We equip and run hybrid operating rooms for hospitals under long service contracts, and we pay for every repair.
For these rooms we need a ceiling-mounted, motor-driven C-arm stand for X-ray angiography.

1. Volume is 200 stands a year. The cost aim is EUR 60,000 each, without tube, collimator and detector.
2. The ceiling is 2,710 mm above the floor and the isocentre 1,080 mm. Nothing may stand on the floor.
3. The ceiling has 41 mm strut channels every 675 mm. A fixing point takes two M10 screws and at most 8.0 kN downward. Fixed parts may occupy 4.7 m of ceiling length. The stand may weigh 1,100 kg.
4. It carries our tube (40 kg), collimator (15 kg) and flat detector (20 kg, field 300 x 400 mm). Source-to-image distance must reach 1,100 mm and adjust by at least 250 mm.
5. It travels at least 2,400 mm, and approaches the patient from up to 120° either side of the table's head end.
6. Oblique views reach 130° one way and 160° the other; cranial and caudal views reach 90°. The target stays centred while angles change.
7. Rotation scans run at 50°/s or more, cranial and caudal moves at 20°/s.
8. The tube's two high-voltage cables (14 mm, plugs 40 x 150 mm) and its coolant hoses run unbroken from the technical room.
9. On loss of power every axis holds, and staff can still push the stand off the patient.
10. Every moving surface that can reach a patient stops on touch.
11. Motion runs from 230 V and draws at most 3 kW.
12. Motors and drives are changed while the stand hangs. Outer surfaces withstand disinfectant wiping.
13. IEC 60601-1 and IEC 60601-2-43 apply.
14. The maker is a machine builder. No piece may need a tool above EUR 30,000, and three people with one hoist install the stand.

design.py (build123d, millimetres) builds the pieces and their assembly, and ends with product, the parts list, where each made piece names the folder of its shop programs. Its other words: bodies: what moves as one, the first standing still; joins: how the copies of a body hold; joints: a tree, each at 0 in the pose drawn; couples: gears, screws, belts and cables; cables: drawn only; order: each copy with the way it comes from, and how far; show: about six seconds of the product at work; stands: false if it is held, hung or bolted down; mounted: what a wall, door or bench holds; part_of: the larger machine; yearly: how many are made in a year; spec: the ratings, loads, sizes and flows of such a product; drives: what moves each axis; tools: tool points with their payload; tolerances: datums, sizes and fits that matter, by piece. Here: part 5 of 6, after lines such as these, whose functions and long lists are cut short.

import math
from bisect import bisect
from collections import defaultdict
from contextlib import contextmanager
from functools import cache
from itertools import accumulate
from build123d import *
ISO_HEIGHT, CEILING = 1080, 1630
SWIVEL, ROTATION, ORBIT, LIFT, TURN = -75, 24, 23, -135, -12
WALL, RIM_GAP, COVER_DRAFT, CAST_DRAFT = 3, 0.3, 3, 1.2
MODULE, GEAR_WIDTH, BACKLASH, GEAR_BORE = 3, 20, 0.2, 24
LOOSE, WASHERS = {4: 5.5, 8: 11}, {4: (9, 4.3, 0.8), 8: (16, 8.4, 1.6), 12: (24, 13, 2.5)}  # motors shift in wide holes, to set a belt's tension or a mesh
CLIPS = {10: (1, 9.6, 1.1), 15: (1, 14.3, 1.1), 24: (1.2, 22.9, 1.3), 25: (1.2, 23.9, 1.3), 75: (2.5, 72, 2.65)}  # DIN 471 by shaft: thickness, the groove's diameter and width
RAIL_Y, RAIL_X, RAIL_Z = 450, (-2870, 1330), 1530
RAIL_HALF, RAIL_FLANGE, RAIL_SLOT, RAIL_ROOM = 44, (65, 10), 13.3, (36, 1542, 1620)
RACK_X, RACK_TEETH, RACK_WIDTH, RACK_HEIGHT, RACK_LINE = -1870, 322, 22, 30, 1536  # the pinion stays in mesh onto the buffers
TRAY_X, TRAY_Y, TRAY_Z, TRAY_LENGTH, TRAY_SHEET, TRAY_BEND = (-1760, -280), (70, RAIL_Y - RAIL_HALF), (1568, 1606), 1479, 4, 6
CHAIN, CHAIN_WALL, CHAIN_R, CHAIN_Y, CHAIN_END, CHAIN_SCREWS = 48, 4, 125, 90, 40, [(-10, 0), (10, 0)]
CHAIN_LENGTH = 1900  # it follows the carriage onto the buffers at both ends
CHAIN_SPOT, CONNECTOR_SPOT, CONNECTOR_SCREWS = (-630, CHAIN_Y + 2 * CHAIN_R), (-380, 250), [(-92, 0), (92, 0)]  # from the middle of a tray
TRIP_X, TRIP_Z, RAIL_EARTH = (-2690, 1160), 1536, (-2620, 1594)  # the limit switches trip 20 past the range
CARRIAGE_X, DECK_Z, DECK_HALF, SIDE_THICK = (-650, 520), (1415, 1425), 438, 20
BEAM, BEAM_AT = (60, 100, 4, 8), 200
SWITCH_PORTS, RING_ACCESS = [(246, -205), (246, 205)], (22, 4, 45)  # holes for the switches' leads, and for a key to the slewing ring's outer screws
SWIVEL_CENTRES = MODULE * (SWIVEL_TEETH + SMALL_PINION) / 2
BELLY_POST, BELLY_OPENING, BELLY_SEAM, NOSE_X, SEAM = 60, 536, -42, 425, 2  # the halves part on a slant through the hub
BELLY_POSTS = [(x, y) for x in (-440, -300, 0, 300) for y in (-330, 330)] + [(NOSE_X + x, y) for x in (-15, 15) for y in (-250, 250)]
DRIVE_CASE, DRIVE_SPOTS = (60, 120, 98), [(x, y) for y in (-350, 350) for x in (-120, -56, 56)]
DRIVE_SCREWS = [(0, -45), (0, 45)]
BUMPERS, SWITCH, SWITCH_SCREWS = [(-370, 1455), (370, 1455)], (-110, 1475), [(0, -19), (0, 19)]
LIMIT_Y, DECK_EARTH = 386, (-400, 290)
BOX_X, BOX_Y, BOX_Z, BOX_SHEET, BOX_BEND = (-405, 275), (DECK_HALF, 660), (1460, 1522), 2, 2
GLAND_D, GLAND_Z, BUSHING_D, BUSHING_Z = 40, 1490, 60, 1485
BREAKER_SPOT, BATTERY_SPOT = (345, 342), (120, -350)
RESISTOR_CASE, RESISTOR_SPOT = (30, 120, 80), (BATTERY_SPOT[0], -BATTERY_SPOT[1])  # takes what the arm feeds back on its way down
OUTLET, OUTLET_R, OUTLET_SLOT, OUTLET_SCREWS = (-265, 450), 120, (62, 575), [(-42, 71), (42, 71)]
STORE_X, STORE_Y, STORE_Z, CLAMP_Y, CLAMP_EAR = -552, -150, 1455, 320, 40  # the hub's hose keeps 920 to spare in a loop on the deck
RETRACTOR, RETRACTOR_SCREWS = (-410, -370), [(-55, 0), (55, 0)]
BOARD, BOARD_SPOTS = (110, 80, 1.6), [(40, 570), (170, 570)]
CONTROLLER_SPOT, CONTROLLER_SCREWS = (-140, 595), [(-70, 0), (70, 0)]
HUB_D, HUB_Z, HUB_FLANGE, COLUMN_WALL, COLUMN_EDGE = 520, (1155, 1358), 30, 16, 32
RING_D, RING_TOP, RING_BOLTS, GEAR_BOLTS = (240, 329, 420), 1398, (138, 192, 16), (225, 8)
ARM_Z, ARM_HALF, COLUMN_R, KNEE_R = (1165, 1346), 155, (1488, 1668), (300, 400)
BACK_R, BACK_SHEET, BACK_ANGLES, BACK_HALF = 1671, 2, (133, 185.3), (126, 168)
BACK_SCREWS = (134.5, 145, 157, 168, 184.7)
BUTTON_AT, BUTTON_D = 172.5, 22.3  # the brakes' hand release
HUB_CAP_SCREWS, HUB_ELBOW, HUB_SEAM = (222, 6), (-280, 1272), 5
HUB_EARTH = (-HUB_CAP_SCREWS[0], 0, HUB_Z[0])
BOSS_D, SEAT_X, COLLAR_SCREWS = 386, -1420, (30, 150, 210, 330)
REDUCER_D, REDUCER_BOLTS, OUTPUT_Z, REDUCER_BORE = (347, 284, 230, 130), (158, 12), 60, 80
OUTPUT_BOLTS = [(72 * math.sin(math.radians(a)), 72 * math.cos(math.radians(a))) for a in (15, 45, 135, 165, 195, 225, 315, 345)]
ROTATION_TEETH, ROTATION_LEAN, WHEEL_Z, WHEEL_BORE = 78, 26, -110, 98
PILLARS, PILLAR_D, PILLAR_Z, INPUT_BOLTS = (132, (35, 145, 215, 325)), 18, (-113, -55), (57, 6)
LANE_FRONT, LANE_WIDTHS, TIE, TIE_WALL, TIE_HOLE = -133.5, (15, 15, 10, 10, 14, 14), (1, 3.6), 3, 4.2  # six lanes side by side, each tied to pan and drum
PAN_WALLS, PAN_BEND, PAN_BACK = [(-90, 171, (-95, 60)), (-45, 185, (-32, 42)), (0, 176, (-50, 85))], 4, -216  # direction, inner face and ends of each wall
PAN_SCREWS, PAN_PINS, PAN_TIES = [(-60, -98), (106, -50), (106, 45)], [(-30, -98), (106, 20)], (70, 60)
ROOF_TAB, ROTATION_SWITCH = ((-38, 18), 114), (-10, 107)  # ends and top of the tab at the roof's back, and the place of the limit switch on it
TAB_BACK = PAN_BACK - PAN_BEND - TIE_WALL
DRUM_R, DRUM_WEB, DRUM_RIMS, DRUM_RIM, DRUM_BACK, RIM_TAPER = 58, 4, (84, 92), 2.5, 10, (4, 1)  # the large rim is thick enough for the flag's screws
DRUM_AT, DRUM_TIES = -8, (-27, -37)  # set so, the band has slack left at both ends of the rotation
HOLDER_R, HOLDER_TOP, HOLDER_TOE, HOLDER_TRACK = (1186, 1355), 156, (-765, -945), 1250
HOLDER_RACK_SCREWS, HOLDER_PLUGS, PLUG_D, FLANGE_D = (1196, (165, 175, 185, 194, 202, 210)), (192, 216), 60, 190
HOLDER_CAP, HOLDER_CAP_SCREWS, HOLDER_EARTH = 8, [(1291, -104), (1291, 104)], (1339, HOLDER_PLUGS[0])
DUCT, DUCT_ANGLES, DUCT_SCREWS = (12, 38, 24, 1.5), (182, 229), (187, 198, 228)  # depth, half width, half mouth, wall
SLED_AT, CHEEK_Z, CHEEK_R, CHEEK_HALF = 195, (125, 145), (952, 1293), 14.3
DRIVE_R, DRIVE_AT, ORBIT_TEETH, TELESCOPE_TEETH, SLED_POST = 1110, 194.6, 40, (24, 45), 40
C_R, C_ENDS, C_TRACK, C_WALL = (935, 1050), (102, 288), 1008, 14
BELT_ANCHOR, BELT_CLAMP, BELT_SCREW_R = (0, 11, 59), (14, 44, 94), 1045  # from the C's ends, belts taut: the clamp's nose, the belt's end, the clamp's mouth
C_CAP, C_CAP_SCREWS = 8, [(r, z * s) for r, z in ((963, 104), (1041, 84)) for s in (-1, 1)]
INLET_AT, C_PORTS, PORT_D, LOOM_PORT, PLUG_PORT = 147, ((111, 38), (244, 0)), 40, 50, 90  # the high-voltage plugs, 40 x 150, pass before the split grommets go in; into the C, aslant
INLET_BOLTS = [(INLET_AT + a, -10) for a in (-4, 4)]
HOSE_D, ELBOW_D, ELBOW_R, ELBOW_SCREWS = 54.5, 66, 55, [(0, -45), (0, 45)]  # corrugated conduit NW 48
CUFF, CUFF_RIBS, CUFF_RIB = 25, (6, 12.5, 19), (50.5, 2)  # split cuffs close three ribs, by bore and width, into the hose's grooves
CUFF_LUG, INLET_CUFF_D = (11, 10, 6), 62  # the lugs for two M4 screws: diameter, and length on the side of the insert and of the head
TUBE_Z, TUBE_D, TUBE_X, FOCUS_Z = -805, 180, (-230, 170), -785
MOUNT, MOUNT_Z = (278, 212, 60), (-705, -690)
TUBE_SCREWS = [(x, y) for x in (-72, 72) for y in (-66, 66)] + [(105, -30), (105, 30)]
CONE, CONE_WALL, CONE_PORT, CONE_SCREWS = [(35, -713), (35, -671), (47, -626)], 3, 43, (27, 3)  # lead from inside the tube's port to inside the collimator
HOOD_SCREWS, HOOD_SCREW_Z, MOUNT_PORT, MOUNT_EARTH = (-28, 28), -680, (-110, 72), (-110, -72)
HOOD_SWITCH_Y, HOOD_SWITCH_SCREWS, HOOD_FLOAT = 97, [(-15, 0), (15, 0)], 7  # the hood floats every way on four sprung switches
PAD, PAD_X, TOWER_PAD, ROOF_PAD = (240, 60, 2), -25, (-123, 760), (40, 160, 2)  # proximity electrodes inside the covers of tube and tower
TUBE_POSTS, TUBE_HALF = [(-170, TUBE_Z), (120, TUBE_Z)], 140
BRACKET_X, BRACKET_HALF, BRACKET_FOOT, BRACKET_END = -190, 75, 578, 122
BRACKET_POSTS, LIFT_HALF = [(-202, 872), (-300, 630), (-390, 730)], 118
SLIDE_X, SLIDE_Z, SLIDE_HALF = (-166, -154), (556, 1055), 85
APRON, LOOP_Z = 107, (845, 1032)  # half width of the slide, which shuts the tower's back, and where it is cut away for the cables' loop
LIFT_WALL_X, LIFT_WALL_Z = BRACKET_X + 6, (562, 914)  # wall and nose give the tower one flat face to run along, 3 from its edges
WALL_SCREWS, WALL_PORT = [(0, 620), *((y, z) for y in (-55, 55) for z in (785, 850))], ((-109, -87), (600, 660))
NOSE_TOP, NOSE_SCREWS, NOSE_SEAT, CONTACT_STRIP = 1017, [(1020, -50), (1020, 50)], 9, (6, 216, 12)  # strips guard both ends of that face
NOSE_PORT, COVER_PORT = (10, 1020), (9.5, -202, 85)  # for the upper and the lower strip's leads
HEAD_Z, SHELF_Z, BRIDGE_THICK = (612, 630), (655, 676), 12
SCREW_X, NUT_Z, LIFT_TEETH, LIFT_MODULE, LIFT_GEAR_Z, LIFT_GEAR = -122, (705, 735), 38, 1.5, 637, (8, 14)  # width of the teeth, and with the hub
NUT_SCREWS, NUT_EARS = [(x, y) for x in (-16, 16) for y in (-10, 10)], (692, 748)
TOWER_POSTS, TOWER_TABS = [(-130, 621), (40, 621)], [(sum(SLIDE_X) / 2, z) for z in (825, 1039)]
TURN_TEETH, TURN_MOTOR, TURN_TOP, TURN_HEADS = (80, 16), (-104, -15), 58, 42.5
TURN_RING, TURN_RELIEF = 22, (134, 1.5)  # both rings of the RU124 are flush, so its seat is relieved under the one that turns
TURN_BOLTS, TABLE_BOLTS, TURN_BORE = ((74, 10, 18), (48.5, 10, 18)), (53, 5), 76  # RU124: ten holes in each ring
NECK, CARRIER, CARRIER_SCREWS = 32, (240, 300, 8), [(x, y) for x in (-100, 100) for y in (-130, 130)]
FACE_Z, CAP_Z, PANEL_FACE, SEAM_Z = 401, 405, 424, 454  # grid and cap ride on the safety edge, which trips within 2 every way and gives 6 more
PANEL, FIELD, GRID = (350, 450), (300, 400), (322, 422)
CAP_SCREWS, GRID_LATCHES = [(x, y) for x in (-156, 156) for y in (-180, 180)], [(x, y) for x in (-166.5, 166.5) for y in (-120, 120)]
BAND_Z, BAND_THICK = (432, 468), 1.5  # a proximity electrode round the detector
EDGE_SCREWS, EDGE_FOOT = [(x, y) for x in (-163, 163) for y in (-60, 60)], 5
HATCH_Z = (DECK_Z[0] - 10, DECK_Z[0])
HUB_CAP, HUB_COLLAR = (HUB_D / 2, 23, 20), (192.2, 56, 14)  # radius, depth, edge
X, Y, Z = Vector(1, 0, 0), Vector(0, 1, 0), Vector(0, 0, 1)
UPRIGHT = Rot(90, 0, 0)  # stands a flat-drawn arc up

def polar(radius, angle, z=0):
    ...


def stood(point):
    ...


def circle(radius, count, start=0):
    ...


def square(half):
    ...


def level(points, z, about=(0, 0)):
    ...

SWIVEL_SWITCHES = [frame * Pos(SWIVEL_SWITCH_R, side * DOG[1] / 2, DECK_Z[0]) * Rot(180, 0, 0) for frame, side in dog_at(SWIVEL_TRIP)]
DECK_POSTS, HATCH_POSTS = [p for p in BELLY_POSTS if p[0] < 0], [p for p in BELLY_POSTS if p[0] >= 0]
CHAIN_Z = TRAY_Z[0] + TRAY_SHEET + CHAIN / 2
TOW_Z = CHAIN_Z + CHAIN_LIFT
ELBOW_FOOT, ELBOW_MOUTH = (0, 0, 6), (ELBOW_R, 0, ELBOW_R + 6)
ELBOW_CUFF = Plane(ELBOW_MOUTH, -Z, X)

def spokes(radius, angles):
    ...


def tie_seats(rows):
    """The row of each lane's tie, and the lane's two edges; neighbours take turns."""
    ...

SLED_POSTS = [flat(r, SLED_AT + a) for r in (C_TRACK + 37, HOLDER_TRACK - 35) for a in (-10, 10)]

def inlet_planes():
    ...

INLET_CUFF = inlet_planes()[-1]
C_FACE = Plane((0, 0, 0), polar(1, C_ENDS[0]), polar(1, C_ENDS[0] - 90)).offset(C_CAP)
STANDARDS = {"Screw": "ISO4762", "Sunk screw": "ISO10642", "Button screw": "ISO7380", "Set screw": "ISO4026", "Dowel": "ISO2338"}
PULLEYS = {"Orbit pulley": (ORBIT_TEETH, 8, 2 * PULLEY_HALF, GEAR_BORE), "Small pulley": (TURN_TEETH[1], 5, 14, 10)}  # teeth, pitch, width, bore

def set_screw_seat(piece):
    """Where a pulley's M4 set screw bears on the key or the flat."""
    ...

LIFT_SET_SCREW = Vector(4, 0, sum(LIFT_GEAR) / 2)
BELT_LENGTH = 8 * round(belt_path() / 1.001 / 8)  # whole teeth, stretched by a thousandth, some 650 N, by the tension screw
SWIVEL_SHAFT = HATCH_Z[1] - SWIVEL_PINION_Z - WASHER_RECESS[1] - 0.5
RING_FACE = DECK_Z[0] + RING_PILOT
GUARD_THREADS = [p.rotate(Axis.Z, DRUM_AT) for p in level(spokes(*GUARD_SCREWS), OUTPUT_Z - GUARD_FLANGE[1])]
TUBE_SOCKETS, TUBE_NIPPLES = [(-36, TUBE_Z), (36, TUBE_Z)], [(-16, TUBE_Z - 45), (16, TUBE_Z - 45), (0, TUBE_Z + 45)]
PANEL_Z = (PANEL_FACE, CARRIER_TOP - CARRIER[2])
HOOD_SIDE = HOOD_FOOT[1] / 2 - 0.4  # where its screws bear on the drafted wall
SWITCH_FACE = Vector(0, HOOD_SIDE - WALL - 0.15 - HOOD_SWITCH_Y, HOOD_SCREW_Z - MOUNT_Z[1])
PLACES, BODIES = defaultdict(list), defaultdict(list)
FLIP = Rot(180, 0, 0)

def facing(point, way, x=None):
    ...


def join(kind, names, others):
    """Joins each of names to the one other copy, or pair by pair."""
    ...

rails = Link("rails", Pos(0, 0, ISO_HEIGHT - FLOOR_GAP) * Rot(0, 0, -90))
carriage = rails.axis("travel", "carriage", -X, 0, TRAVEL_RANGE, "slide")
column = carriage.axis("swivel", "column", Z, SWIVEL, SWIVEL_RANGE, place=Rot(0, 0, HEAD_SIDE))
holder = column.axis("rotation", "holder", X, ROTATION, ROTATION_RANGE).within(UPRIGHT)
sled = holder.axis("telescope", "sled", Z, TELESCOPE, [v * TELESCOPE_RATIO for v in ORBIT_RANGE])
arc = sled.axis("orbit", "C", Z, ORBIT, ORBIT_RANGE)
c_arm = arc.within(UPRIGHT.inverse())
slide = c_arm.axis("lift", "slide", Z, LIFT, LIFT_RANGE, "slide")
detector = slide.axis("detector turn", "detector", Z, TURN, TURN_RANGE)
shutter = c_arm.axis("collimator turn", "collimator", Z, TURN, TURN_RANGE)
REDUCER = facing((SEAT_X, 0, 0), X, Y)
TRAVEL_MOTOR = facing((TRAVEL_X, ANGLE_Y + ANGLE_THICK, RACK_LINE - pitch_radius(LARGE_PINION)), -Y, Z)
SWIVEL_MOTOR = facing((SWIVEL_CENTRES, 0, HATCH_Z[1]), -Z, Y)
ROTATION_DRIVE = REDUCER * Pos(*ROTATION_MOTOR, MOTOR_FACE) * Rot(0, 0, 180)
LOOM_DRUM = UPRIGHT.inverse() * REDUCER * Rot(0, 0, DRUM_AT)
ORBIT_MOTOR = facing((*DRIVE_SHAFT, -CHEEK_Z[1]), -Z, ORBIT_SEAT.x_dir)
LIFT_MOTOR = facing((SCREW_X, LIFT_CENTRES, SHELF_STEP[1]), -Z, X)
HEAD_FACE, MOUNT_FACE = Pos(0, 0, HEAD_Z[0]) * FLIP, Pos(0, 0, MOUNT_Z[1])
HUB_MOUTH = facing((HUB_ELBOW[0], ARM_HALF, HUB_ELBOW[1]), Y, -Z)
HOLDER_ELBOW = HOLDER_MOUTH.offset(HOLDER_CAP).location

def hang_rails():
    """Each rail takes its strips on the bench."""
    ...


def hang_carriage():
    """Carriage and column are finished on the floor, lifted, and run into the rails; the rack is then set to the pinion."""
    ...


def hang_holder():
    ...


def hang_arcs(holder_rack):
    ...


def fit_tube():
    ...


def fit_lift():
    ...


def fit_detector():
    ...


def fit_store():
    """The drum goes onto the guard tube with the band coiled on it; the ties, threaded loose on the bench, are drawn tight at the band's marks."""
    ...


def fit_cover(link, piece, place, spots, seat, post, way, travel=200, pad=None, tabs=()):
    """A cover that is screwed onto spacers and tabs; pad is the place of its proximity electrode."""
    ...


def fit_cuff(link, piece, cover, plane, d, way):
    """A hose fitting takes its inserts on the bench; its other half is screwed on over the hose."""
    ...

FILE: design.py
def fit_covers():
    for half in (column.within(REDUCER * Rot(0, 0, turn)) for turn in (0, 180)):
        half.put("Hub collar", path=[half.way(Y * 195), half.way(X * 500)])
        for angle in COLLAR_SCREWS[:2]:
            half.screw("Button screw M5x12", [polar(HUB_COLLAR[0] - 0.22, angle, 15)], polar(1, angle))
    c_arm.put("Collimator hood", way=Z, travel=250)
    for side in (-1, 1):
        c_arm.screw("Button screw M5x12", [(x, side * HOOD_SIDE, HOOD_SCREW_Z) for x in HOOD_SCREWS], Y * side)
    for side, way in (("Left", Z), ("Right", -Z)):
        fit_cover(arc, f"{side} tube cover", Location(), TUBE_POSTS, 92, 45, way, pad=Pos(PAD_X, TUBE_Z))
        fit_cover(arc, f"{side} bracket cover", Location(), BRACKET_POSTS, BRACKET_HALF, 40, way)
        fit_cover(slide.within(UPRIGHT), f"{side} tower cover", Location(), TOWER_POSTS, SLIDE_HALF, 30, way, pad=Pos(*TOWER_PAD) * Rot(0, 0, 90), tabs=TOWER_TABS)
        fit_cover(sled, f"{side} sled cover", Pos(way * (CHEEK_Z[0] - 1)), SLED_POSTS, CHEEK_Z[1], SLED_POST, way)
    fit_cuff(arc, "Cable inlet", "Inlet saddle", INLET_CUFF, INLET_CUFF_D, polar(-1, INLET_AT))
    for angle, z in INLET_BOLTS:
        arc.screw("Button screw M5x16", [polar(C_R[0] - 6, angle, z)], polar(-1, angle))
    for seat in (column.within(HUB_MOUTH), holder.within(HOLDER_ELBOW)):
        fit_cuff(seat, "Hose elbow", "Elbow shell", ELBOW_CUFF, ELBOW_D + 4, Z)
        seat.screw("Button screw M5x16", level(ELBOW_SCREWS, 6), Z)
    back, out = column.put("Back cover", [UPRIGHT], -X), polar(1, BUTTON_AT)
    join("snap", column.within(UPRIGHT).put("Release button", [facing(out * (BACK_R + BACK_SHEET), out)], out, 40), back)
    for angle in BACK_SCREWS:
        column.within(UPRIGHT).screw("Button screw M5x12", [polar(BACK_R + BACK_SHEET, angle)], polar(1, angle))
    under = column.within(Pos(0, 0, HUB_Z[0]) * FLIP)
    fit_cover(under, "Hub cap", Location(), circle(*HUB_CAP_SCREWS, 30), 0, 20, Z, 40)
    under = carriage.within(Pos(0, 0, DECK_Z[0]) * FLIP)
    for spots, drop in ((DECK_POSTS, 0), (HATCH_POSTS, HATCH_Z[1] - HATCH_Z[0])):
        under.put(f"Spacer {BELLY_POST - drop}", [Pos(*p, drop) for p in spots], Z, 10)
    for piece, side in (("Left belly cover", 1), ("Right belly cover", -1)):
        under.put(piece, path=[under.way(Z * 2), under.way(polar(side * 700, BELLY_SEAM + 90))])
    under.put("Nose cover", way=Z)
    under.screw("Button screw M5x12", level(BELLY_POSTS, BELLY_POST + WALL), Z)
    carriage.put("Hose outlet", [facing((*OUTLET, BOX_Z[0]), -Z, Y)], -Z)
    carriage.screw("Button screw M5x12", level(OUTLET_SCREWS, BOX_Z[0] - 6, OUTLET), -Z)


MOUNTED = hang_rails()
hang_carriage()
hang_arcs(hang_holder())
fit_tube()
fit_lift()
fit_detector()
fit_store()
fit_covers()


# ======== hoses and cables
# diameter, and place in the loom's section
LOOM = {"hose": (HOSE_D, 0, 0), "chain": (CHAIN - 1, 0, 0), "anode": (14, -11, -4.5), "cathode": (14, 4, 0.5), "coolant in": (10, -3, -13.5), "coolant out": (10, 9, -10.5),
        "stator": (6, 2, 16), "collimator": (5, 16, 3.5), "collimator turn": (4, 7.5, 15), "C earth": (4, -14, 9), "tube guard": (4, 5.5, 11),
        "lift": (8, -4.5, 12.5), "detector": (6, -6, 4.5), "detector turn": (4, -12.5, 5), "detector guard": (4, -10, 8.5), "lift guard": (4, -11, 13),
        "orbit": (8, 11.5, 9), "holder earth": (4, -11, 13), "rotation": (8, 14.5, -3), "column earth": (4, 1.5, 10), "hand release": (4, 4, -16.5), "rotation limit": (4, -16, 3),
        "supply": (11, 12.5, 11), "stop loop": (4, -11, 13), "field bus": (6, -4.5, 12.5), "resistor": (6, 0, 0),
        "earth": (4, 0, 0), "cord": (2, 0, 0), "24 V": (6, 0, 0), "brake": (4, 0, 0), "travel": (8, 0, 0), "swivel": (8, 0, 0), "mains": (8, 0, 0), "signal": (4, 0, 0)}
TO_TUBE = ["anode", "cathode", "coolant in", "coolant out", "stator", "C earth", "tube guard", "collimator", "collimator turn"]
TO_DETECTOR = ["lift", "detector", "detector guard", "detector turn"]
TO_C = TO_TUBE + TO_DETECTOR
TO_HOLDER = TO_C + ["orbit", "holder earth"]
TO_COLUMN = TO_HOLDER + ["rotation", "rotation limit", "hand release", "column earth"]
# The band in the store: two twisted strands, the coolant hoses and the high-voltage cables, all of drag-chain grade. The strands' twist and the flat sleeve of PTFE cloth are not drawn
STRANDS = [{"orbit": (-3.5, 0), "stator": (4.5, 0), "collimator turn": (2.8, 4.7), "tube guard": (-1.1, 5.4), "collimator": (1.6, -4.7)},
           {"lift": (-3.5, 0), "detector": (4.5, 0), "detector guard": (2.8, 4.7), "detector turn": (-1.1, 5.4), "C earth": (2.8, -4.7), "holder earth": (-1.1, -5.4)}]
LANES = [{name: (LOOM[name][0], *place) for name, place in lane.items()} for lane in STRANDS + [{name: (0, 0)} for name in ("coolant in", "coolant out", "anode", "cathode")]]
COIL = (161, 146, 144, 128, 104, 88, 82, 85, 100, 121, 128, 112, 87, 71)
LANE_BENDS = [((-45, -38), 59, (10, 23)), ((-35, -49), 69, (-11, -9)), ((-38, -46), 63, (-11, 8)),
              ((-45, -53), 58, (-5, 27)), ((-49, -68), 78, (-23, 0)), ((-69, -67), 85, (-21, 15))]  # each lane's bend inside the drum: its corner, its run from the ties, its place in the guard tube
BEND_END = -85  # from here on the lanes run straight through the guard tube
CABLES, runs, sides = [], {}, {}


def begin(names, finish="black rubber"):
    for name in names:
        runs[name], sides[name] = [], X
        CABLES.append({"d": LOOM[name][0], "finish": finish, "through": runs[name]})
    return names


def lay(names, link, *stops, section=LOOM, up=Z):
    """Leads cables side by side through stops (point, heading) on a link. Their section stays upright; with no up, it follows the bends."""
    rows = [section[name] for name in names]
    middle = [(min(row[k] - row[0] / 2 for row in rows) + max(row[k] + row[0] / 2 for row in rows)) / 2 for k in (1, 2)]
    for at, heading in stops:
        way, last = Vector(link.way(heading)).normalized(), sides[names[0]]
        side = way.cross(Vector(link.way(up)))
        side = (side * math.copysign(1, side.dot(last)) if side.length > 0.5 else last - way * last.dot(way)).normalized()
        for name, (_, u, v) in zip(names, rows):
            point = Vector(link.point(at)) + side * (u - middle[0]) + way.cross(side) * (v - middle[1])
            runs[name].append([link.name, [round(c, 2) for c in point], [round(c, 4) for c in way]])
            sides[name] = side


def lead(name, link, *stops, finish="black rubber"):
    lay(begin([name], finish), link, *stops)


HOSE, DARK_HOSE, SERVO_CABLE, EARTH = "#d6d2d8 plastic", "#8b8792 plastic", "#d9731a plastic", "#7fa82e plastic"
DRIVE_TOP = HATCH_Z[1] + DRIVE_CASE[2]


def socket(drive, y, way=Z, x=0):
    """A plug on top of one of the drives, y from the carriage's middle."""
    return (DRIVE_SPOTS[drive][0] + x, math.copysign(y, DRIVE_SPOTS[drive][1]), DRIVE_TOP), way


OVER_BEAMS, UNDER_TRAY = DECK_Z[1] + BEAM[1] + 17, TRAY_Z[0] - 34  # between the frame and the chain's tray
BREAKER_TOP, UNDER_RACK = HATCH_Z[1] + 95, RACK_LINE - 10


def wire_chain():
    """High voltage and coolant come down from the ceiling unbroken."""
    (x, y), (box_x, box_y) = ((TRAY_X[1] + spot[0], spot[1]) for spot in (CHAIN_SPOT, CONNECTOR_SPOT))
    bend = (x - BEAM_AT - CHAIN_END + math.pi * CHAIN_R - CHAIN_LENGTH) / 2
    unbroken = begin(TO_TUBE[:2], "#9a9ca0 plastic") + begin(TO_TUBE[2:4], "#2f5fa8 plastic")
    plugged = begin(["stator", "collimator", "detector", "supply", "stop loop", "field bus"])
    lay(unbroken, rails, ((x + 220, y, CEILING - 15), (-1, 0, -0.2)))
    lay(plugged, rails, ((box_x - 80, box_y + 25, CHAIN_Z), -X))
    lines = unbroken + plugged
    lay(lines, rails, ((x + CHAIN_END / 2, y, CHAIN_Z), -X))
    chain = lines + begin(["chain"], "#2b2d31 plastic")
    lay(chain, rails, ((x - CHAIN_END / 2, y, CHAIN_Z), -X), ((bend, y, CHAIN_Z), -X), ((bend - CHAIN_R, y - CHAIN_R, CHAIN_Z), -Y))
    lay(chain, carriage, ((bend, CHAIN_Y, CHAIN_Z), X), ((-BEAM_AT - CHAIN_END / 2, CHAIN_Y, TOW_Z), X))
    lay(lines, carriage, ((CHAIN_END / 2 - BEAM_AT, CHAIN_Y, TOW_Z), X))
    lay(lines[:-3], carriage, ((-90, 5, 1592), -Y), ((-195, -85, 1560), -X), ((-300, 20, UNDER_TRAY), Y))
    lay(lines[-3:], carriage, ((-30, 45, 1592), (1, -0.4, -0.2)), ((70, 30, OVER_BEAMS + 8), (1, 0.4, -0.2)))
    lay(["supply"], carriage, ((BREAKER_SPOT[0] - 40, 265, OVER_BEAMS + 8), Y), ((BREAKER_SPOT[0] - 40, 305, BREAKER_TOP), -Z))
    lay(["stop loop", "field bus"], carriage, ((100, 130, OVER_BEAMS + 12), Y), ((0, 300, OVER_BEAMS + 8), (0, 1, -0.2)))

def wire_carriage():
    wire_chain()
    (x, y), high = BREAKER_SPOT, OVER_BEAMS + 8
    lead("mains", carriage, ((x - 60, y, BREAKER_TOP), Z), ((200, y, high), -X), socket(5, 365, -Z, 12))
    lead("mains", carriage, ((x, y - 35, BREAKER_TOP), Z), ((x, 200, high), -Y), ((x - 60, -220, high), (-0.5, -1, 0)), ((150, -365, high), -X), socket(2, 365, -Z, 12))
    for side, first in ((-1, 0), (1, 3)):
        for k in (first, first + 1):
            lead("mains", carriage, socket(k, 365, Z, 6), ((DRIVE_SPOTS[k][0] / 2 + DRIVE_SPOTS[k + 1][0] / 2, 365 * side, 1545 + 10 * (k - first)), X), socket(k + 1, 335, -Z, -6))
    lead("resistor", carriage, ((RESISTOR_SPOT[0], 385, HATCH_Z[1] + RESISTOR_CASE[2]), Z), ((RESISTOR_SPOT[0] - 23, 385, 1536), -X), socket(5, 385, -Z, 18))
    lead("travel", carriage, socket(1, 330), ((-10, -325, 1545), X), ((290, -170, 1550), (1, 0.7, 0)), finish=SERVO_CABLE)
    lay(["travel"], carriage.within(TRAVEL_MOTOR), ((30, 0, -223.5), -X))
    lead("swivel", carriage, socket(2, 310), ((85, -245, 1552), (1, 1.3, 0)), ((SWIVEL_CENTRES - 19, 175, 1545), (1, 2, 0)), finish=SERVO_CABLE)
    lay(["swivel"], carriage.within(SWIVEL_MOTOR), ((214, 0, -76), Z))
    for end, side in zip(CARRIAGE_X, (-1, 1)):
        x, y = end + 10 * side, SWITCH[0] * side
        lead("signal", carriage, ((x, y - 9 * side, SWITCH[1]), -Y * side), ((x, y - 32 * side, 1500), Z), ((x, y - 32 * side, 1516), Z), ((x - 18 * side, y - 32 * side, 1533), -X * side),
             ((-58 + 90 * side, -150, 1533), (-side, -0.5, 0)), ((-58 + 10 * side, -250, 1533), -Y), socket(1, 300, -Z, 10 * side))
        x = end - side * BEAM[0] / 2
        lead("signal", carriage, ((x, LIMIT_Y - 9, 1529), -Y), ((x, -60, 1529), -Y), ((x - 40 * side, -100, 1529), -X * side),
             ((-58 + 90 * side, -110, 1529), -X * side), ((-58 + 18 * side, -250, 1533), -Y), socket(1, 300, -Z, 18 * side))
    for seat, (x, y) in zip(SWIVEL_SWITCHES, reversed(SWITCH_PORTS)):
        lead("signal", carriage.within(seat), ((9, 0, 10), X))
        lay(["signal"], carriage, *(((x, y, z), Z) for z in (DECK_Z[0], 1505)), ((x - 30, y - 25, 1531), (-1, -1, 0)), ((95, -270, 1533), (-0.4, -1, 0)), socket(2, 300, -Z, math.copysign(6, y) + 16))
    (x, z), face, (stud_x, stud_y) = RAIL_EARTH, RAIL_Y - RAIL_HALF, DECK_EARTH
    lead("earth", rails, ((TRAY_X[1] + CONNECTOR_SPOT[0], CONNECTOR_SPOT[1] + 50, 1578), Y), ((-800, face - 20, 1578), -X), ((x + 80, face - 20, 1578), -X), ((x + 6, face - 6, z), -X), finish=EARTH)
    lead("earth", rails, ((x, face - 12, z), -Y), ((x, 12 - face, z), -Y), finish=EARTH)
    lead("earth", carriage, ((BREAKER_SPOT[0] - 65, 300, BREAKER_TOP), Z), ((240, 250, 1540), (-1, -1, 0)), ((100, 185, 1529), -X), ((-380, 185, 1529), -X), ((-425, 235, 1470), (0, 1, -2)),
         ((stud_x, stud_y - 6, DECK_Z[1] + 6), Y), finish=EARTH)
    for name in ("column earth", "holder earth", "C earth"):
        lead(name, carriage, ((stud_x, stud_y + 6, DECK_Z[1] + 6), (0, 1, 0.4)), finish=EARTH)
    for name, drive, x in (("rotation", 3, -170), ("orbit", 4, -110), ("lift", 5, 0)):
        lead(name, carriage, socket(drive, 315), ((x, 235, 1552), (-1, -0.6, 0)), finish=SERVO_CABLE)
    lead("rotation limit", carriage, socket(3, 300, Z, -18), ((-185, 250, 1542), (-1, -0.6, 0)))
    wire_box()
    wire_brakes()
    lay([name for name in TO_COLUMN if "earth" not in name], carriage, ((-330, 235, UNDER_TRAY), (-0.6, 0.8, 0)))
    lay(TO_COLUMN, carriage, ((-478, 395, 1484), (-1, 0, -0.4)))


BOARD_TOP = BOX_Z[0] + 8 + BOARD[2]
GLAND_WAYS = iter(circle(13, 12))


def gland(way=Y, spot=None):
    """The next free way through the grommet between deck and box."""
    x, z = spot or next(GLAND_WAYS)
    return [((x, y, GLAND_Z + z), way) for y in (400, 445)[::round(way.Y)]]


def wire_box():
    """Supply, stop loop, field bus and guard lines of both boards and the controller."""
    (x, y), pins, (first, second) = CONTROLLER_SPOT, BOARD_TOP, (spot[0] for spot in BOARD_SPOTS)
    lead("24 V", carriage, socket(0, 300, Z, 15), ((-105, -255, 1545), Y), ((-15, 235, 1532), Y), *gland(spot=(0, 0)), ((first - 32, 515, 1496), Y), ((first - 32, 538, pins), -Z))
    lead("24 V", carriage, ((first - 29, 538, pins), Z), (((first + second) / 2 - 32, 545, 1514), X), ((second - 32, 538, pins), -Z))
    lead("24 V", carriage, ((first - 35, 538, pins), Z), ((-25, 555, 1496), (-1, 0.4, 0)), ((x + 62, 565, 1495), -X))
    lead("signal", carriage, socket(5, 395), ((30, 375, 1530), -X), *gland(), ((-50, 490, 1486), (-1, 0.3, 0)), ((x + 50, y - 50, 1490), Y))
    lay(["stop loop"], carriage, *gland(), ((-55, 495, 1505), (-1, 0.3, 0)), ((x + 35, y - 50, 1490), Y))
    lay(["field bus"], carriage, *gland(), ((-60, 485, 1513), -X), ((x - 45, y - 50, 1490), Y))
    lead("signal", carriage, ((x + 62, 602, 1495), X), ((-15, 602, 1495), X), ((first - 32, 602, pins), -Z))
    lead("signal", carriage, ((x + 62, 620, 1495), X), ((second - 60, 612, 1497), (1, -0.3, 0)), ((second - 32, 602, pins), -Z))
    for k, name in enumerate(("collimator turn", "detector turn", "detector guard", "tube guard")):
        lead(name, carriage, ((x + 20 - 15 * k, y - 50, 1490), -Y), *gland(-Y), ((-10 - 3 * k, 245, 1538), (-0.4, -1, 0.2)))


def wire_brakes():
    """One lead from each switch on the boards to its drive; those of travel and swivel pass the release unit's relay."""
    (first, second), (x, y) = (spot[0] for spot in BOARD_SPOTS), BATTERY_SPOT

    def output(at):
        return ((at, 538, BOARD_TOP), Z), ((at, 515, 1496), -Y), *gland(-Y)

    def unit(along, way=Z):
        return (x, y + along, DRIVE_TOP), way

    for at, drive in ((first + 32, 3), (second - 10, 4), (second + 11, 5)):
        side = math.copysign(1, DRIVE_SPOTS[drive][0])
        lead("brake", carriage, *output(at), ((side * 25, 342, 1532), (side, -0.3, 0)), socket(drive, 338, -Z))
    for at, drive, along in ((first - 10, 1, 40), (first + 11, 2, 28)):
        lead("brake", carriage, *output(at), ((20, 250, 1535), (0.4, -1, 0)), ((x, y + along + 50, 1536), -Y), unit(along, -Z))
        lead("brake", carriage, unit(-along), ((x - 30, y - along, UNDER_RACK), -X), ((DRIVE_SPOTS[drive][0] + 20, y - along, UNDER_RACK), -X), socket(drive, along - y, -Z))
    lead("24 V", carriage, socket(0, 402), ((-100, -400, UNDER_RACK), X), ((x - 20, -400, UNDER_RACK), X), unit(-52, -Z))
    lead("hand release", carriage, unit(52), ((x - 10, y + 90, 1534), (-0.4, 1, 0)), ((-200, 165, 1534), -X))


def stops_on(curve, count):
    return [(curve @ (k / count), curve % (k / count)) for k in range(1, count + 1)]


def wire_store():
    """Between the ties on pan and drum the band only winds and unwinds. From the drum on, the loom turns as one with the holder, so nothing twists it."""
    foot, hub = column.within(REDUCER), holder.within(LOOM_DRUM * Rot(0, 0, DRUM_TIES[1]))
    wall, middle, pitch = PAN_WALLS[-1][1], DRUM_R + (LANE_WIDTHS[0] + 1) / 2, DRUM_TIES[0] - DRUM_TIES[1]
    coil = Edge.make_spline([*((wall + DRUM_R - middle, y, 0) for y in PAN_TIES), *(polar(r, -45 * k) for k, r in enumerate((*COIL, middle, middle)))])
    for lane, width, (corner, run, place), (_, edges) in zip(LANES, LANE_WIDTHS, LANE_BENDS, tie_seats(PAN_TIES)):
        names, z, radius = list(lane), sum(edges) / 2, DRUM_R + width / 2
        bend = Edge.make_bezier((radius, 0, z), (radius, -run, z), (*corner, z), (*place, z + (BEND_END - z) / 4), (*place, BEND_END))
        lay(names, foot, *(((wall - width / 2, y, z), -Y) for y in PAN_TIES), *((at + Z * z, way) for at, way in stops_on(coil, 21)[:-1]), section=lane)
        lay(names, hub, *((polar(middle if a > pitch else radius, a, z), polar(1, a - 90)) for a in (100, 75, 50, pitch, 0)), *stops_on(bend, 8), section=lane, up=Vector())
    sides[TO_HOLDER[0]] = Vector(holder.way(-Y))  # in the holder the lanes close up to a round loom again


def wire_column():
    """As the elbow swings away, the hose is drawn out of its loop on the deck; the retractor pulls it back, clear of the C."""
    loom, (x, y), bow = TO_COLUMN, OUTLET, (OUTLET[0] - STORE_X) / 2
    lay(loom + begin(["hose"], HOSE), carriage, ((STORE_X, CLAMP_Y + 15, STORE_Z), -Y), ((STORE_X, STORE_Y, STORE_Z), -Y), ((x - bow, STORE_Y - bow, STORE_Z), X), ((x, STORE_Y, STORE_Z), Y),
        ((x, 400, BUSHING_Z), Y), ((x, y, BUSHING_Z), Y), ((x, y + OUTLET_R, BUSHING_Z - OUTLET_R), -Z), ((x, y + OUTLET_R, 1200), -Z))
    lead("cord", carriage, ((RETRACTOR[0], RETRACTOR[1] + 40, STORE_Z), Y), ((RETRACTOR[0], STORE_Y - bow - HOSE_D / 2, STORE_Z), Y), finish="steel")
    lay(loom + ["hose"], column, ((-195, 418, 1015), (-0.42, -1, 0)))
    lay(loom + ["hose"], column.within(HUB_MOUTH), (Vector(ELBOW_MOUTH) + X * 25, -X), (ELBOW_MOUTH, -X))
    lay(loom, column.within(HUB_MOUTH), (ELBOW_FOOT, -Z), ((0, 0, -20), -Z))
    lay(["column earth"], column, ((-210, 60, 1240), (1, -1, -1)), ((-185, 5, 1175), -Z), (Vector(HUB_EARTH) + (6, 0, -6), -X))
    middle = sum(COLUMN_R) / 2
    lay(loom[:-1], column, ((-420, 0, HUB_ELBOW[1]), -X), ((-760, 0, HUB_ELBOW[1]), -X), *((stood(polar(middle, a, z)), stood(polar(1, a + 90))) for a, z in ((140, 0), (165, -100))))
    lay(["hand release"], column, (stood(polar(BACK_R + BACK_SHEET - 28, BUTTON_AT)), stood(polar(1, BUTTON_AT))))
    lay(["rotation"], column.within(ROTATION_DRIVE), ((170, -130, -60), X), ((232.5, -49, -50), Y))
    x, y = ROTATION_SWITCH
    lay(["rotation limit"], column.within(REDUCER), ((-45, 260, -200), (0, -1, -0.5)), ((-40, 200, -226), (0, -1, -0.15)), ((x, y + 9, TAB_BACK - 8), -Y))
    lay(TO_HOLDER, column.within(REDUCER), ((160, 250, -165), -Y))


def wire_holder():
    """The orbit motor's cable rolls in its duct under the sled; the rest hangs in one long hose to the C."""
    lay(TO_HOLDER, holder, ((-1330, 0), X))
    lay(["holder earth"], holder, (polar(1290, 185), polar(1, 275)), (polar(HOLDER_EARTH[0] - 6, HOLDER_EARTH[1] - 0.25), polar(1, HOLDER_EARTH[1] + 90)))
    port, under, leg = HOLDER_PLUGS[0], HOLDER_R[0] - DUCT[0] / 2, DUCT[1] - 8
    lay(["orbit"], holder, (polar(1255, 184), polar(1, 290)), (polar(HOLDER_R[0], port), polar(1, port + 122)), *((polar(under, a, z), polar(1, a + 90)) for a, z in ((port + 1.2, 0), (port + 5, -leg), (218, -leg))))
    lay(["orbit"], holder, (polar(under, 219.5), Z))
    lay(["orbit"], sled, *((polar(under, SLED_AT + a, z), polar(-1, SLED_AT + a + 90)) for a, z in ((17.2, leg), (13.5, leg), (11.8, 18))), (polar(1154, SLED_AT + 10.5, 2), polar(-1, SLED_AT + 10.5, -0.6)))
    lay(["orbit"], sled.within(ORBIT_MOTOR), ((209.7, 0, -85), Z))
    cap = holder.within(HOLDER_ELBOW)
    lay(TO_C, holder, (polar(1262, 176.5), polar(1, 86.5)))
    lay(TO_C, cap, (ELBOW_FOOT, Z))
    hose = TO_C + begin(["hose"], DARK_HOSE)
    horn = [(plane.origin, -plane.z_dir) for plane in reversed(inlet_planes())]
    lay(hose, cap, (ELBOW_MOUTH, X), (Vector(ELBOW_MOUTH) + X * 35, X))
    lay(hose, holder, (polar(1275, 160.5, 255), polar(1, 250)))
    lay(hose, sled, ((-1225, -235, 262), (0.2, -1, 0.05)), ((-1020, -450, 365), (1, 0, 0.35)))
    lay(hose, arc, (polar(885, 168, 385), polar(1, 66, -0.3)), (INLET_CUFF.offset(CUFF).origin, -INLET_CUFF.z_dir), horn[0])
    lay(TO_C, arc, horn[2], horn[4], horn[-1], (polar(C_R[0] + 6, INLET_AT, -10), polar(1, INLET_AT)))


def wire_tube_guard():
    """One line runs through both proximity pads and the hood's four switches."""
    (left, right), wall, z, top = (PAD_X + side * PAD[0] / 2 for side in (-1, 1)), TUBE_HALF - WALL - 2.5, TUBE_Z + 20, MOUNT_Z[1] + 15
    near, far, y = *HOOD_SCREWS, HOOD_SWITCH_Y
    lay(["tube guard"], c_arm, ((TUBE_X[0] - 20, -105, z), (1, -0.5, 0)), ((left, -wall, z), X))
    lead("signal", c_arm, ((right, -wall, z), X), *(((TUBE_X[1] + 20, across, z), Y) for across in (-60, 60)), ((right, wall, z), -X))
    lead("signal", c_arm, ((left, wall, z), -X), ((left - 25, 110, -755), (0, -1, 1)), *(((MOUNT_PORT[0], MOUNT_PORT[1] + 8, height), Z) for height in MOUNT_Z), ((near - 10, y, top), X))
    lead("signal", c_arm, ((far + 10, y, top), X), ((118, 0, top), -Y), ((far + 10, -y, top), -X))
    for side in (-1, 1):
        lead("signal", c_arm, ((near + 10, side * y, top), X), ((far - 10, side * y, top), X))


def wire_c():
    middle = 1003
    for names, (port, z), turn in ((TO_DETECTOR, C_PORTS[0], -1), (TO_TUBE, C_PORTS[1], 1)):
        spots = ((INLET_AT + 3.5 * turn, -10), ((INLET_AT + port) / 2, 0), (port - 3.5 * turn, z))
        lay(names, arc, *((polar(middle, a, across), polar(turn, a + 90)) for a, across in spots), (polar(C_R[0] + 7, port, z), polar(-1, port)))
    lay(TO_TUBE, c_arm, ((-365, 0, -812), (1, 0, 0.2)))
    for name, (y, z) in zip(TO_TUBE, TUBE_SOCKETS + TUBE_NIPPLES):
        lay([name], c_arm, ((TUBE_X[0] - 22, y, z), X))
    lay(["C earth"], c_arm, ((TUBE_X[0] - 20, -66, -738), X), ((MOUNT_EARTH[0] - 6, MOUNT_EARTH[1], MOUNT_Z[0] - 6), X))
    lay(TO_TUBE[-2:], c_arm, ((TUBE_X[0] - 20, 66, -738), X), ((-140, MOUNT_PORT[1], -735), X), ((*MOUNT_PORT, MOUNT_Z[0]), Z), ((*MOUNT_PORT, MOUNT_Z[1]), Z))
    wire_tube_guard()
    lay(["collimator turn"], c_arm.within(MOUNT_FACE), ((-104, 80, 38), Z), ((-104, 65.6, 53), -Y), (TURN_PLUG, -Z))
    lay(["collimator"], c_arm, ((-116, 25, -615), -Y))
    lay(["collimator"], shutter, (polar(104, 225, -614), polar(1, 315)), (polar(100, 225, -578), polar(1, 135)), (polar(93.5, 180, -578), Y))


def wire_lift_guard():
    """The detector's guard line runs on through its proximity band, the tower's three pads and both contact strips."""
    (x, z), wall, half, roof = TOWER_PAD, LIFT_HALF - WALL - 2.5, PAD[0] / 2, SLIDE_Z[1] + BRIDGE_THICK + 1
    edge, back = PANEL[0] / 2 + BAND_THICK, LIFT_WALL_X - CONTACT_STRIP[0]
    lead("signal", detector, ((PANEL[0] / 2, 20, PANEL_FACE - 4), X), ((edge, 40, BAND_Z[0] + 4), -X))
    lead("signal", detector, ((edge, 12, BAND_Z[1] - 6), (1, -0.4, 2)), *(((along, 2, PANEL_Z[1] - 5), -X) for along in (120, 25)))
    lay(["signal"], slide, ((12, 12, HEAD_Z[0]), Z), ((-25, 70, 655), (-1, 1, 0)), ((x + PAD[1] / 2, wall, z - half + 12), -X))
    for side in (-1, 1):
        lead("signal", slide, ((x + 25, side * wall, z + half), Z), ((x + 20, side * (wall - 8), 1020), Z), ((x, side * ROOF_PAD[1] / 2, roof), -Y * side))
    lead("signal", c_arm, ((back, 12, NOSE_TOP + 6), -X))
    lay(["signal"], arc.within(C_FACE.location), ((NOSE_PORT[1] + 14, 0, 6), -X), ((NOSE_PORT[1], 0, -C_CAP / 2), -Z))
    port, across = C_PORTS[0]
    lay(["signal"], arc, *((polar(r, port - 0.55, across), polar(-1, port)) for r in (C_R[0] + C_WALL, 905)), ((-260, 720, across), -Y), ((-240, 620, 75), (1, -1, 1)))
    (_, x, y), low = COVER_PORT, LIFT_WALL_Z[0]
    lay(["signal"], c_arm, *(((x, 2 - y, low + rise), -Z) for rise in (20, 4)), ((back, 2 - y, low - 8), X))
    lead("lift guard", c_arm, ((back, -2 - y, low - 8), -X), *(((x, -2 - y, low + rise), Z) for rise in (4, 20)))


def wire_detector():
    """The lines enter the tower low down, and roll in a loop beside the slide."""
    y, z = (sum(span) / 2 for span in WALL_PORT)
    leg, bend, crest = (LIFT_WALL_X + SLIDE_X[0]) / 2, 27, LOOP_Z[0] - 5 - LIFT / 2
    lay(TO_DETECTOR, arc, (polar(905, *C_PORTS[0]), polar(-1, C_PORTS[0][0])), ((-290, 720, -y), -Y))
    wire_lift_guard()
    lines = TO_DETECTOR + ["lift guard"]
    lay(lines, c_arm, ((leg - bend, y, z - 10), X), ((leg, y, z - 10 + bend), Z))
    lay(lines, slide, ((leg, y, crest), Z), ((leg + bend, y, crest + bend), X), ((leg + 2 * bend, y, crest), -Z), ((leg + 2 * bend, y, LOOP_Z[0] - 15), -Z))
    lay(["lift guard"], slide, ((TOWER_PAD[0], WALL + PAD[2] - LIFT_HALF, 790), (0, -1, -1)))
    lay(["lift"], slide, ((-88, -45, 775), (0.4, 1, 0)), ((-64, 35, 790), (0, 1, 0.4)))
    lay(["lift"], slide.within(LIFT_MOTOR), ((30, 0, -137), -X))
    lay(["detector", "detector guard"], slide, ((-95, -80, 755), (0.5, 0.3, -1)), ((-45, -22, 680), (1, 0.5, -0.8)), ((0, 0, HEAD_Z[0]), -Z))
    lay(["detector"], detector, ((0, 0, PANEL_Z[1] - 10), -Z))
    lay(["detector guard"], detector, *(((x, -2, PANEL_Z[1] - 5), X) for x in (25, 120)), ((182, 0, 462), -Z), ((182, 0, 432), -Z), ((PANEL[0] / 2, 0, PANEL_FACE - 4), -X))
    lay(["detector turn"], slide, ((-104, -95, 740), -Z))
    lay(["detector turn"], slide.within(HEAD_FACE), ((-104, 92, 20), Z), ((-104, 66, 53), -Y), (TURN_PLUG, -Z))


TURN_PLUG = (TURN_MOTOR[0], TURN_MOTOR[1] + 66.3, 38)
wire_carriage()
wire_column()
wire_store()
wire_holder()
wire_c()
wire_detector()


# ======== materials and bought names
WHITE, PAINT, GREY = "#f1f0f3 plastic", "#f1f0f3 paint", "#c4c4ca paint"
ALU, CAST, STEEL, TOUGH, WIRE = "aluminium 6061-T6", "aluminium A356", "mild steel S235", "alloy steel 42CrMo4", "bearing steel 100Cr6"
MADE = [(ALU, "aluminium", "Rail, Drive rail, End stop, Orbit plate, Bearing housing, Motor pillar, Left cheek, Right cheek, Sled block, Mounting plate, Turntable"),
        (ALU, "aluminium", "Nut bracket, Head plate, Motor shelf, Top bridge, Detector neck, Detector carrier, Drive hatch, Breaker hatch"),
        (ALU, PAINT, "C profile, C cap, Holder cap, Lift wall, Slide plate, Cable duct"), ("aluminium 5052-H32", PAINT, "Back cover, Chain tray"), ("aluminium 5052-H32", "aluminium", "Loom pan, Loom roof"),
        (CAST, PAINT, "Column, Holder"), (CAST, "aluminium", "Tube cradle, Lift bracket"),
        (STEEL, GREY, "Deck, Ring seat, Chain post, Stop lug, Side plate, Cross beam, Ring beam, End beam, Cable box, Box lid"),
        (STEEL, "zinc steel", "Bogie plate, Motor angle, Motor plate, Sled stop, Bogie shim, Tray splice, Swivel hatch, Travel hatch, Swivel dog, Rotation flag"),
        ("steel C45", "steel", "Track strip, Upper strip, Travel rack"), ("steel C45", "blackened steel", "Swivel gear, Holder rack, Bogie axle, Offset bush, Idler stud"),
        (TOUGH, "blackened steel", "Pinion, Small pinion, Swivel pinion, Telescope pinion, Telescope wheel, Rotation wheel, Roller stud, Drive shaft, Lay shaft"),
        (WIRE, "steel", "Holder inner wire, Holder outer wire, C inner wire, C outer wire, C inner end wire, C outer end wire"),
        ("ABS", WHITE, ", ".join(f"{side} {part} cover" for side in ("Left", "Right") for part in ("belly", "sled", "tube", "bracket", "tower"))),
        ("ABS", WHITE, "Nose cover, Hub cap, Hub collar, Collimator hood, Detector shell, Detector cap"),
        ("ASA", "#a5a1ad paint", "Hose elbow, Elbow shell, Hose outlet"), ("PA12", "#a5a1ad paint", "Cable inlet, Inlet saddle"),
        ("PA12", WHITE, "C wiper, Holder wiper"), ("ASA", PAINT, "C nose"), ("acetal (POM)", WHITE, "Guard tube, Loom drum"), ("FR4", "green plastic", "Brake board")]
PITCH = {3: 0.5, 4: 0.7, 5: 0.8, 6: 1, 8: 1.25, 10: 1.5, 12: 1.75}


def threads(d, points, way, depth, male=False, fine=None):
    return [{"male": male, "d": d, "pitch": fine or PITCH[d], "from": list(Vector(p)), "to": list(Vector(p) + way * depth)} for p in points]


def bought(name, finish, *parts):
    """Parts of one bought unit, each as (piece, grams) or (piece, grams, threads)."""
    material = "rubber" if "rubber" in finish else "ABS" if "plastic" in finish else "aluminium" if finish == "aluminium" else "steel"
    return {piece: {"bought": name, "finish": finish, "material": material, "grams": grams, **({"threads": more[0]} if more else {})} for piece, grams, *more in parts}


ORIGIN, SERVO, MOTOR = [(0, 0, 0)], "with 24 V spring brake and absolute encoder", "#2b2d31 paint"
DRIVE_FEET = threads(5, level(DRIVE_SCREWS, 0), Z, 12)
BOUGHT = [
    bought(f"servo gearmotor 230 V 400 W, planetary 50:1, {SERVO}", MOTOR, ("Travel gearmotor", 3400, threads(6, level(square(22), 0), -Z, 14)), ("Travel output", 300, threads(10, [(0, 0, 15.5 + GEAR_WIDTH)], -Z, 25.5))),
    bought(f"servo gearmotor 230 V 400 W, right-angle planetary 100:1, shaft DIN 5480 W25 x 1.25, {SERVO}", MOTOR,
           ("Swivel gearmotor", 7500), ("Swivel output", 400, threads(10, [(0, 0, SWIVEL_SHAFT)], -Z, 22))),
    bought(f"servo gearmotor 230 V 1500 W, bevel gearbox 5:1, {SERVO}, brake 10 N m", MOTOR, ("Rotation gearmotor", 11500), ("Rotation output", 350)),
    bought(f"servo gearmotor 230 V 750 W, hollow-shaft hypoid gearbox 50:1, {SERVO}, brake 4 N m", MOTOR, ("Orbit gearmotor", 7400, threads(8, level(circle(48, 4, 45), 0), -Z, 18)), ("Orbit output", 550)),
    bought(f"servo motor 230 V 400 W, {SERVO}", MOTOR, ("Lift motor", 1700), ("Lift motor shaft", 48)),
    bought(f"servo gearmotor 24 V 30 W, right-angle gearbox 50:1, built-in driver, {SERVO}", MOTOR, ("Turn gearmotor", 550), ("Turn output", 25)),
    bought("sealed four-point slewing ring bearing 240 x 420 x 60", "steel", ("Slewing ring inner", 15000, threads(12, level(circle(RING_BOLTS[0], RING_BOLTS[2]), RING_FACE), -Z, 26)), ("Slewing ring outer", 15500)),
    bought("hollow cycloidal reducer 34.86:1, 1960 N m, sealed, with moment bearings for 8820 N m", "steel",
           ("Reducer case", 36500, threads(8, level(spokes(*PILLARS), PILLAR_Z[1]), Z, 18) + [t for a in COLLAR_SCREWS for t in threads(5, [polar(REDUCER_D[0] / 2, a, 15)], polar(-1, a), 12)]),
           ("Reducer output", 13600, threads(12, level(OUTPUT_BOLTS, OUTPUT_Z), -Z, 24) + threads(3, GUARD_THREADS, -Z, 8)),
           ("Reducer input", 5500, threads(6, level(circle(*INPUT_BOLTS), WHEEL_Z + GEAR_WIDTH), Z, 16))),
    bought("sealed crossed-roller bearing RU124, 80 x 165 x 22", "steel", ("Turn ring outer", 1500), ("Turn ring inner", 1100, threads(5, level(circle(*TURN_BOLTS[1]), TURN_RING), -Z, 14))),
    bought("ball screw 16 x 5 with machined ends, flanged nut and safety nut", "steel", ("Ball screw", 600, threads(12, [(0, 0, LIFT_GEAR_Z + LIFT_GEAR[1])], Z, 7, True, 1)), ("Ball nut", 200, threads(4, level(NUT_SCREWS, NUT_Z[0]), -Z, 10))),
    bought("fixed bearing unit FK12", "blackened steel", ("Spindle support", 200), ("Spindle support inner", 30)),
    bought("profile rail HGR15 x 480", "steel", ("Guide rail", 700)),
    bought("linear ball bearing block HGW15", "steel", ("Guide block", 170)),
    bought("track roller bearing LR205, 25 x 62 x 15", "steel", ("Bogie roller", 250)),
    *(bought(f"track roller bearing 26 x 11 on an eccentric hub, throw 1, with its hexagon {end} the roller, and M10 clamping screw", "steel", (piece, grams, threads(10, ORIGIN, -Z, 12, True)))
      for piece, end, grams in (("Side roller", "behind", 55), ("Counter roller", "in front of", 64))),
    bought("grooved track roller bearing LFR5302-10, 15 x 47 x 19", "steel", ("Track roller", 170)),
    bought("shim washer 14 x 32, picked from 0.5 to 1.5 in steps of 0.05", "steel", ("Stud shim", 5)),
    bought("rubber buffer 30 x 25, M8 stud", "black rubber", ("Buffer", 35, threads(8, ORIGIN, -Z, 13, True))),
    bought("polyurethane buffer 30 x 20, M8 stud, 7 kN at 5 mm", "black rubber", ("Swivel buffer", 30, threads(8, ORIGIN, -Z, 13, True))),

    bought("rubber buffer 12 x 20, M5 stud", "black rubber", ("Lift buffer", 6, threads(5, ORIGIN, -Z, 10, True))),
    *(bought(f"timing pulley {teeth}-{pitch}M, {width} wide, bore {bore}", "steel" if pitch == 8 else "aluminium", (piece, grams, threads(4, [set_screw_seat(piece)], X, 6)))
      for (piece, (teeth, pitch, width, bore)), grams in zip(PULLEYS.items(), (2600, 15))),
    bought("large washer DIN 9021 10.5 x 30 x 2.5", "zinc steel", ("End washer", 12)),
    bought("large washer 6.4 x 25 x 2", "zinc steel", ("Gear washer", 7)),
    bought("spacer sleeve 20.1 x 25 x 12", "steel", ("Gear spacer", 16)),
    bought("spacer sleeve 24.1 x 30 x 32", "steel", ("Pulley spacer", 63)),
    bought("spacer sleeve 5.3 x 10 x 15", "steel", ("Stop sleeve", 7)),
    bought(f"steel spur gear, module {LIFT_MODULE}, {LIFT_TEETH} teeth, bore 10 with a flat", "blackened steel", ("Lift gear", 165, threads(4, [LIFT_SET_SCREW], X, 6))),
    bought("plain belt idler 120 x 48 on two sealed ball bearings, bore 25", "aluminium", ("Belt idler", 1550)),
    *(bought(f"toothed end clamp for an HTD 8M-20 belt, {mouth - nose} long, tapped M6", "zinc steel", (piece, grams, threads(6, [(BELT_SCREW_R, nose, 0)], Y, end - nose - 1.5)))
      for piece, (nose, end, mouth), grams in (("Belt anchor", BELT_ANCHOR, 70), ("Belt clamp", BELT_CLAMP, 100))),
    bought("split strain-relief grommet 50 x 40 x 14", "black rubber", ("Loom grommet", 18)),
    bought("split strain-relief grommet 90 x 40 x 14", "black rubber", ("Plug grommet", 105)),
    bought(f"end bracket with strain relief for an energy chain 48 x 48, R 125, {CHAIN_LENGTH} long", "zinc steel", ("Chain bracket", 220, threads(5, level(CHAIN_SCREWS, 0), Z, CHAIN_WALL))),
    bought("sleeve grommet 40 x 37 x 22", "black rubber", ("Grommet", 6)),
    bought("snap-in bushing 60 x 57 x 20", "black plastic", ("Hose bushing", 6)),
    bought("conduit clamp for a corrugated hose NW 48", "zinc steel", ("Hose clamp", 60)),
    bought("spring cord retractor 60 N, 1 m", "black plastic", ("Hose retractor", 600)),
    bought("blind rivet nut M8", "zinc steel", ("Rivet nut", 6, threads(8, [(0, 0, -1.5)], Z, 17.5))),
    bought("earth stud M5 with ring terminals, serrated washer and nut", "zinc steel", ("Earth stud", 10, threads(5, ORIGIN, -Z, 8, True))),
    *(bought(f"circlip DIN 471 {d} x {sizes[0]}", "blackened steel", (f"Circlip {d}", round(d * d / 320, 1))) for d, sizes in CLIPS.items()),
    bought("steel-cord polyurethane toothed belt HTD 475-5M-10", "black rubber", ("Turn belt", 20)),
    bought(f"open steel-cord polyurethane toothed belt HTD 8M-20, {BELT_LENGTH} long, breaking load 10 kN", "black rubber", ("Orbit belt", 440), ("Orbit belt loop", 25)),
    *(bought(f"parallel key DIN 6885 A 8 x 7 x {n}", "steel", (f"Key 8x7x{n}", round(0.4 * n))) for n in (18, 40, 56)),
    bought("diamond locating pin 10 x 24, shank m6, head g6", "steel", ("Diamond pin", 12)),
    bought("parallel key DIN 6885 A 6 x 6 x 22", "steel", ("Key 6x6x22", 6)),
    *(bought(f"hexagon spacer M5 x {n}, male-female", "zinc steel", (f"Spacer {n}", n // 2, threads(5, ORIGIN, -Z, 8, True) + threads(5, [(0, 0, n)], -Z, 14))) for n in (15, 20, 30, 40, 45, 50, 60)),
    bought("hexagon spacer M5 x 60, female-female", "zinc steel", ("Lid spacer", 23, threads(5, ORIGIN, Z, 14) + threads(5, [(0, 0, BELLY_POST)], -Z, 14))),
    bought("rotating-anode X-ray tube assembly 125 kV, liquid-cooled, with temperature switch", "aluminium",
           ("X-ray tube", 40000, threads(8, level(TUBE_SCREWS, MOUNT_Z[0]), -Z, 18) + threads(3, level(circle(*CONE_SCREWS), CONE[0][1]), -Z, 7)
            + [t for s in (-1, 1) for t in threads(5, [(x, 92 * s, z) for x, z in TUBE_POSTS], -Y * s, 10)])),
    bought("motorised X-ray collimator 24 V with copper filters and dose-area chamber", "aluminium", ("Collimator", 15000)),
    bought("collimator coupling cone of 3 mm hard lead, with an off-focus aperture", "blackened steel", ("Lead cone", 750)),
    bought("flat X-ray detector 300 x 400, 24 V", "aluminium", ("Flat detector", 20000, threads(6, level(CARRIER_SCREWS, PANEL_Z[1]), -Z, 15) + threads(4, level(EDGE_SCREWS, PANEL_FACE), Z, 9))),
    bought("anti-scatter grid 322 x 422", "#e2dde2 plastic", ("Scatter grid", 1200)),
    bought("sprung turn latch with a detent, for a panel of 4 mm, M4 stud", "zinc steel", ("Grid latch", 6, threads(4, ORIGIN, -Z, 10, True))),
    bought("safety contact bumper 24 V, a closed frame between two aluminium backs; trips at 30 N within 2 mm in any direction, overtravel 6 mm", "aluminium",
           ("Safety edge", 600, threads(3, level(CAP_SCREWS, CAP_Z + WALL), Z, 6.5) + threads(4, level(GRID_LATCHES, CAP_Z + WALL), Z, 9))),
    bought("self-adhesive safety contact strip 24 V, 6 x 12 x 216; trips within 2 mm, overtravel 6 mm", "#c4c4ca rubber", ("Contact strip", 15)),
    bought("sprung cover mount with collision switch 24 V, tapped M5; trips within 1 mm in any direction, overtravel 6 mm", "zinc steel", ("Hood switch", 45, threads(5, [SWITCH_FACE], -Y, 11))),
    *(bought(f"self-adhesive capacitive proximity sensor 24 V with a shielded back, {size}, range 100 mm", WHITE, (piece, grams))
      for piece, size, grams in (("Proximity pad", "240 x 60", 35), ("Roof pad", "160 x 40", 16), ("Proximity band", "1560 x 36", 100))),
    bought("servo drive 230 V 10 A with field bus, chopper and safe torque off", "#3a3d44 plastic", ("Servo drive", 1100, DRIVE_FEET)),
    bought("self-protecting braking resistor 47 ohm, 100 W, 4 kJ a pulse, in an aluminium case", "aluminium", ("Braking resistor", 550, DRIVE_FEET)),
    bought("power supply 230 V to 24 V 15 A", "aluminium", ("Power supply", 900, DRIVE_FEET)),
    bought("motion controller 24 V with two-channel safety monitor", "#3a3d44 plastic", ("Motion controller", 600, threads(5, level(CONTROLLER_SCREWS, 0), Z, 9))),
    bought("connector box 160 x 100 x 50 for mains 230 V 25 A and control lines, with earth stud", "aluminium", ("Connector box", 900, threads(5, level(CONNECTOR_SCREWS, 0), Z, 8))),
    bought("enclosure 160 x 110 x 95 with two circuit breakers 230 V 16 A and terminals on a DIN rail", "aluminium", ("Breaker box", 1200)),
    bought("brake release unit: battery 24 V 2 Ah with charger, protection, fuse and changeover relay", "#3a3d44 plastic", ("Release battery", 1100, DRIVE_FEET)),
    bought("snap-in push button 22 mm, momentary, 24 V 1 A, with guard collar", "#8b8792 plastic", ("Release button", 20)),
    bought("inductive limit switch 24 V, range 8 mm", "black plastic", ("Limit switch", 40)),
    bought("photoelectric distance sensor 24 V", "black plastic", ("Gap sensor", 40)),
]
STANDARD_PARTS = {"Nut": "ISO7040 M12", "Lock nut": "ISO4035 M12x1", "Clinch nut": "CLINCH M5", "Clinch nut M4": "CLINCH M4", "Insert": "INSERT M4x8", "Standoff": "STANDOFF M3x8", **{f"Washer M{d}": f"ISO7089 M{d}" for d in WASHERS},
                  **{f"Bearing {n} {side}": f"BEARING {n}" for n in (6000, 6004) for side in ("inner", "outer")},
                  **{piece: f"{STANDARDS[kind]} {size}" for piece in PLACES for kind, _, size in [piece.rpartition(" ")] if kind in STANDARDS}}
